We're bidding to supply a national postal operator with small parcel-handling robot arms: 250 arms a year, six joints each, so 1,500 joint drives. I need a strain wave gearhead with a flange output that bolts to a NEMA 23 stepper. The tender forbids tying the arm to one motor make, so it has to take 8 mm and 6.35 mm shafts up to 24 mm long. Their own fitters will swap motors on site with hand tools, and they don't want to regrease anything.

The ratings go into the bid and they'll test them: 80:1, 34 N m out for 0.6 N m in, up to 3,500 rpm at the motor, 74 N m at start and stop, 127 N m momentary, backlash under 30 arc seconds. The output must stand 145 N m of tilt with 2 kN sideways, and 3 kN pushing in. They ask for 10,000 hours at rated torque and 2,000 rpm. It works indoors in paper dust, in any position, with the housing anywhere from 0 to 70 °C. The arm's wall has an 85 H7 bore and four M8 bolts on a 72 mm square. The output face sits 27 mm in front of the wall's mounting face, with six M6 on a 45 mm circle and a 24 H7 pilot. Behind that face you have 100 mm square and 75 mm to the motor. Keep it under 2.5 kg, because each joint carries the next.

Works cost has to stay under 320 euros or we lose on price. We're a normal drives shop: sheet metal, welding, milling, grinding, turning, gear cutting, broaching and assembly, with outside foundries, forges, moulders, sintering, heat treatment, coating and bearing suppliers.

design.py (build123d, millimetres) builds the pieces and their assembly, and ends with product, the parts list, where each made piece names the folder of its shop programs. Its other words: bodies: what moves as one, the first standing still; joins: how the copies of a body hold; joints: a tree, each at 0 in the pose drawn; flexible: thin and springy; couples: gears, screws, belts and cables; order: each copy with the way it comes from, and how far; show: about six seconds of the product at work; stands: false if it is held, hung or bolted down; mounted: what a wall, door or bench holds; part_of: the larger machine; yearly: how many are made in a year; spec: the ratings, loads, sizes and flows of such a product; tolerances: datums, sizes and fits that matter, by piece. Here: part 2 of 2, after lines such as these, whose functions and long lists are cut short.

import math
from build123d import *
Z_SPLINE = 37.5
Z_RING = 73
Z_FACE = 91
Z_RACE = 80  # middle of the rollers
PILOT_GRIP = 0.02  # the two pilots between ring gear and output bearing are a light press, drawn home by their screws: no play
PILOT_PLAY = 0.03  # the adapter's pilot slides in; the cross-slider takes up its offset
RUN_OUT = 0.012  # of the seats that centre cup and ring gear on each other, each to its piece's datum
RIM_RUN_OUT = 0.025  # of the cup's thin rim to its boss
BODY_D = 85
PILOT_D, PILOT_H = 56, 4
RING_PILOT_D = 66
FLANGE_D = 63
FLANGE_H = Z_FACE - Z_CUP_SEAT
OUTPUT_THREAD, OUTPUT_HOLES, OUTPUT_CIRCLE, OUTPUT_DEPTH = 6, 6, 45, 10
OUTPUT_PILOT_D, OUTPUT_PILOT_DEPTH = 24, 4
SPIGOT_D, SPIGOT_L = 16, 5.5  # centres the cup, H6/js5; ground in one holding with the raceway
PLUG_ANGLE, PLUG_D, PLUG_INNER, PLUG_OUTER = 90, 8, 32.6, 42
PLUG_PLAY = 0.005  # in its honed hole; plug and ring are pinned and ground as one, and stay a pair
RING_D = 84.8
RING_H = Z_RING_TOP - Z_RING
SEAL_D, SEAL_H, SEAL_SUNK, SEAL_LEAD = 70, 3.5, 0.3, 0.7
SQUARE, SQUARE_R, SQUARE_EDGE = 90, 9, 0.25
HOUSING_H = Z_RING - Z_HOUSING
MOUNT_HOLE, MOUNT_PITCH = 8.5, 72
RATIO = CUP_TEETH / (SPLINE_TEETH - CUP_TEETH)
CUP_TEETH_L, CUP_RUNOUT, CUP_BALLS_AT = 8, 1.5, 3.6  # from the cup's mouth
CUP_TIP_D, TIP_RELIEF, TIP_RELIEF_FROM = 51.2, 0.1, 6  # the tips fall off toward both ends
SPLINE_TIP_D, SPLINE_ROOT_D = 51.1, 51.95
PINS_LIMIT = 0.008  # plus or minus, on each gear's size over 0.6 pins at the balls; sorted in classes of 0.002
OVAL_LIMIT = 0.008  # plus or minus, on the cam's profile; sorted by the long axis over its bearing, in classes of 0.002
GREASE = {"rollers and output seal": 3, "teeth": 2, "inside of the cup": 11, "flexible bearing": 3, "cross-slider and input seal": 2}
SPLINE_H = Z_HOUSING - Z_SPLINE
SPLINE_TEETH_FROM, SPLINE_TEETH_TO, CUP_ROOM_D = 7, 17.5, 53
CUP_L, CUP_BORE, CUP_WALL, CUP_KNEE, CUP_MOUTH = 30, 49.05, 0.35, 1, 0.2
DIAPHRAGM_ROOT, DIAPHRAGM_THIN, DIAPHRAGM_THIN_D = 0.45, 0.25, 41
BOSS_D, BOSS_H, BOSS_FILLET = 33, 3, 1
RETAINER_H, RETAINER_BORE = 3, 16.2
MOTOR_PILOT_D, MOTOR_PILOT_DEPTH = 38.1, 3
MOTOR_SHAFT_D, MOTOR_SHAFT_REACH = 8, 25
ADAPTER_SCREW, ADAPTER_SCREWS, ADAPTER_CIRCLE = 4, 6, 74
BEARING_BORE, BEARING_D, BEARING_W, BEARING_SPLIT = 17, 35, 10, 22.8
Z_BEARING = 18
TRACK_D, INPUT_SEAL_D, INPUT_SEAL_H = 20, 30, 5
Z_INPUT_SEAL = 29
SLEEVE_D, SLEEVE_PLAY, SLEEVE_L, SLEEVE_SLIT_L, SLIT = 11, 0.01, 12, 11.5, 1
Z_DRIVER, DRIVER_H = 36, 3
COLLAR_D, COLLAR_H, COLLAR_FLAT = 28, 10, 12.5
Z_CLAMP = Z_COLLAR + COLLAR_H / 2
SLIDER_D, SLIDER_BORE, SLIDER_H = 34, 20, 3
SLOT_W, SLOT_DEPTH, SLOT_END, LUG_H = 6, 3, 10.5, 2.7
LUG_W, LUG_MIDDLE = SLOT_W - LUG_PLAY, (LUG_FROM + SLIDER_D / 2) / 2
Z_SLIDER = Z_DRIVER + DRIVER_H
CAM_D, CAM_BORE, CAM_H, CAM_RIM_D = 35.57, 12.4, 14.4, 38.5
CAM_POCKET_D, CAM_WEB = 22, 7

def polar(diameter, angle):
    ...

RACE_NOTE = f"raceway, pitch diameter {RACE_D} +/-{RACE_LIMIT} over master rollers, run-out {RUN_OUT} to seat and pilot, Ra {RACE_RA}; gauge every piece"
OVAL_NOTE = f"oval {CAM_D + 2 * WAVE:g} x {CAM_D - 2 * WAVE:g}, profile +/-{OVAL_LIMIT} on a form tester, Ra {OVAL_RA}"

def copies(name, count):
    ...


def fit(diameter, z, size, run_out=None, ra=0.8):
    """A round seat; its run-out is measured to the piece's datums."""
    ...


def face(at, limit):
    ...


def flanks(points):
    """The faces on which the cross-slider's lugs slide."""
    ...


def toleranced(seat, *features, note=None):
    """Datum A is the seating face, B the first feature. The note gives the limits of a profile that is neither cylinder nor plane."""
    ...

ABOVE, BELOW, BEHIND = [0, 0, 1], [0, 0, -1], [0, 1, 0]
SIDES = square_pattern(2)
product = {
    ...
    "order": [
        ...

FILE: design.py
        {"group": "input side", "steps": [
            {"put": ["Motor adapter-1"]},
            {"put": ["Input seal-1"], "from": BELOW, "travel": 40},  # its lips greased
            {"put": ["Input shaft-1"], "from": ABOVE, "travel": 45},  # a fitting cone leads it through the seal's lip
            {"put": ["Input bearing outer ring-1", "Input bearing inner ring-1"], "from": BELOW, "travel": 35},  # pressed on by its inner ring
            {"put": ["Bore circlip-1"], "from": BELOW, "travel": 25},
            {"put": ["Shaft circlip-1"], "from": BELOW, "travel": 25},
            {"group": "clamp", "steps": [
                {"put": ["Clamp collar-1"]},
                {"put": ["Collar pin-1"], "from": [-1, 0, 0], "travel": 15},
                {"put": ["Clamp screw-1"], "from": BEHIND, "travel": 25}]},
            {"put": ["@clamp"], "from": BELOW, "travel": 20},
            {"put": ["Collar circlip-1"], "from": BELOW, "travel": 10},
            {"put": ["Shaft bush-1"], "from": BELOW, "travel": 25},  # the shaft's bare stub stands on the anvil, so no force passes a bearing
            {"put": ["Cross slider-1"], "from": ABOVE, "travel": 20},  # lugs and faces greased
            {"group": "wave generator", "steps": [
                {"put": ["Cam-1"]},
                {"put": ["Wave bearing inner race-1", "Wave bearing outer race-1"], "from": ABOVE, "travel": 15},
                {"put": ["Wave bearing circlip-1"], "from": ABOVE, "travel": 10}]},
            {"put": ["@wave generator"], "from": ABOVE, "travel": 15},  # of the class that matches cup and ring gear; its balls packed with grease
            {"put": ["Cam washer-1"], "from": ABOVE, "travel": 15},
            {"put": ["Cam circlip-1"], "from": ABOVE, "travel": 15},
            {"put": ["Spline O-ring-2"], "from": ABOVE, "travel": 25}]},
        {"put": ["@input side"], "from": BELOW, "travel": 25},  # first spread the cup's grease round its inner wall
        {"put": copies("Adapter screw", ADAPTER_SCREWS), "from": BELOW, "travel": 50},
        {"put": ["Access cap-1"], "from": BEHIND, "travel": 12},
    ],
    "show": [{"move": {"input": -RATIO * 180}, "seconds": 4}, {"move": {"input": -RATIO * 90}, "seconds": 2}],
    "part_of": "robot arm joint",
    "stands": False,
    "mounted": ["Housing-1"],  # four M8 bolts hold the square flange to the machine's wall
    "tolerances": {
        "Housing": toleranced([BODY_D / 2 - 1, 0, HOUSING_H], fit(RING_PILOT_D, HOUSING_H - 3, "JS6"), fit(PILOT_D, 3, "JS6", RUN_OUT),
                              fit(BODY_D, HOUSING_H - 4, "h7"), face([SQUARE / 2 - 1, 0, 0], 0.02)),
        # The teeth are broached on the bore of their tips
        "Circular spline": toleranced([BODY_D / 2 - 1, 0, SPLINE_H], fit(PILOT_D + PILOT_GRIP, SPLINE_H + 2, "js6"), fit(PILOT_D, 3, "H7"),
                                      {"at": [0, 0, SPLINE_TEETH_FROM + 4], "d": SPLINE_TIP_D, "size": "H6", "position": RUN_OUT}),
        "Motor adapter": toleranced([BODY_D / 2 - 1, 0, Z_SPLINE], fit(PILOT_D - PILOT_PLAY, Z_SPLINE + 2, "h6"), fit(BEARING_D, Z_BEARING + 5, "H7"),
                                    fit(INPUT_SEAL_D, Z_INPUT_SEAL + 2, "H8"), fit(MOTOR_PILOT_D, 1.5, "H7")),
        "Bearing ring": toleranced([RING_D / 2 - 1, 0, 0], fit(RING_PILOT_D + PILOT_GRIP, -2, "js5"), fit(SEAL_D, RING_H - 2, "H8"),
                                   {"at": [0, PLUG_OUTER - 1, Z_RACE - Z_RING + PLUG_D / 2], "size": "H5", "ra": 0.4}, note=RACE_NOTE),
        "Loading plug": toleranced([0, PLUG_OUTER, 0], {"at": [(PLUG_D - PLUG_PLAY) / 2, PLUG_OUTER - 1, 0], "size": "js5", "ra": 0.4}),
        "Output flange": toleranced([BOSS_D / 2 + 2, 0, 0], fit(SPIGOT_D, -2, "js5"), fit(OUTPUT_PILOT_D, FLANGE_H - 2, "H7"),
                                    fit(FLANGE_D, FLANGE_H - 4, "h8", ra=0.4), face([FLANGE_D / 2 - 2, 0, FLANGE_H], 0.01), note=RACE_NOTE),
        "Flexspline": toleranced([BOSS_D / 2 - 1, 0, CUP_L], fit(SPIGOT_D, CUP_L - 1.5, "H6"), fit(CUP_BORE, CUP_BALLS_AT, "H6", RIM_RUN_OUT),
                                 fit(CUP_BORE + 2 * CUP_WALL, CUP_L / 2, "js7", ra=0.4),
                                 {"at": [0, 0, TIP_RELIEF_FROM - 1], "d": CUP_TIP_D, "size": "h6", "position": RIM_RUN_OUT},
                                 *[{**face([DIAPHRAGM_THIN_D / 2 + 1, 0, CUP_L - BOSS_H + z], 0.015), "ra": 0.4} for z in (0, DIAPHRAGM_THIN)]),
        "Cup retainer": toleranced([BOSS_D / 2 - 1, 0, RETAINER_H], fit(RETAINER_BORE, RETAINER_H / 2, "H11", ra=1.6)),
        "Input shaft": toleranced([0, SLIDER_D / 2 - 3, Z_SLIDER], fit(BEARING_BORE, Z_BEARING + 5, [0, 0.009]), fit(MOTOR_SHAFT_D, Z_BEARING + 2, "H7"),
                                  fit(TRACK_D, Z_INPUT_SEAL + 2, "h8", ra=0.4),
                                  {"at": [*polar(SLEEVE_D - SLEEVE_PLAY, 45), Z_CLAMP], "size": "h6", "ra": 0.8},
                                  *flanks([x * LUG_MIDDLE, y * SLOT_W / 2, Z_DRIVER + 1] for x, y in SIDES)),
        "Clamp collar": toleranced([-COLLAR_D / 3, 0, COLLAR_H / 2], fit(-SLEEVE_D, 0, "H7")),
        "Cross slider": toleranced([0, LUG_MIDDLE, 0], fit(SLIDER_D, 1, "h11", ra=1.6), *flanks([x * LUG_MIDDLE, y * LUG_W / 2, -1] for x, y in SIDES),
                                   *flanks([x * LUG_W / 2, y * LUG_MIDDLE, SLIDER_H + 1] for x, y in SIDES)),
        "Cam": toleranced([LUG_MIDDLE, 0, 0], fit(CAM_BORE, CAM_WEB - 2, "H11", ra=1.6), *flanks([x * SLOT_W / 2, y * LUG_MIDDLE, 1] for x, y in SIDES),
                          note=OVAL_NOTE),
        "together": [["Bearing ring", "Loading plug"]],
    },
    "spec": {
        "grams": 1900,
        "size": [SQUARE, SQUARE, Z_FACE],
        "rpm": 3500,
        "backlash": f"under 30 arc seconds, from gears within {PINS_LIMIT} over pins and cams within {OVAL_LIMIT}, sorted and matched",
        "grease": f"{sum(GREASE.values())} g of lithium grease with pressure additives, NLGI 2, for life",
        "celsius": [0, 70],
        "mates": [["Motor adapter-1", "NEMA 23"], ["Output flange-1", f"PCD {OUTPUT_CIRCLE}"], ["Housing-1", f"holes {MOUNT_PITCH}"]],
        "work": [{"drive": "input", "by": "motor", "out": "output", "travel": 360 / RATIO, "newtons": 34000, "rated": 600}],  # 34 N m from 0.6 N m
        "loads": [{"joint": "output", "newton_metres": 74},  # start and stop torque
                  {"joint": "output", "newton_metres": 127},  # momentary torque
                  {"on": "Output flange-1", "newtons": 2000, "way": [1, 0, 0], "at": [0, 0, Z_RACE + 72.5]},  # 145 N m of tilt
                  {"on": "Output flange-1", "newtons": 3000, "way": BELOW, "at": [0, 0, Z_FACE]}],
    },
}
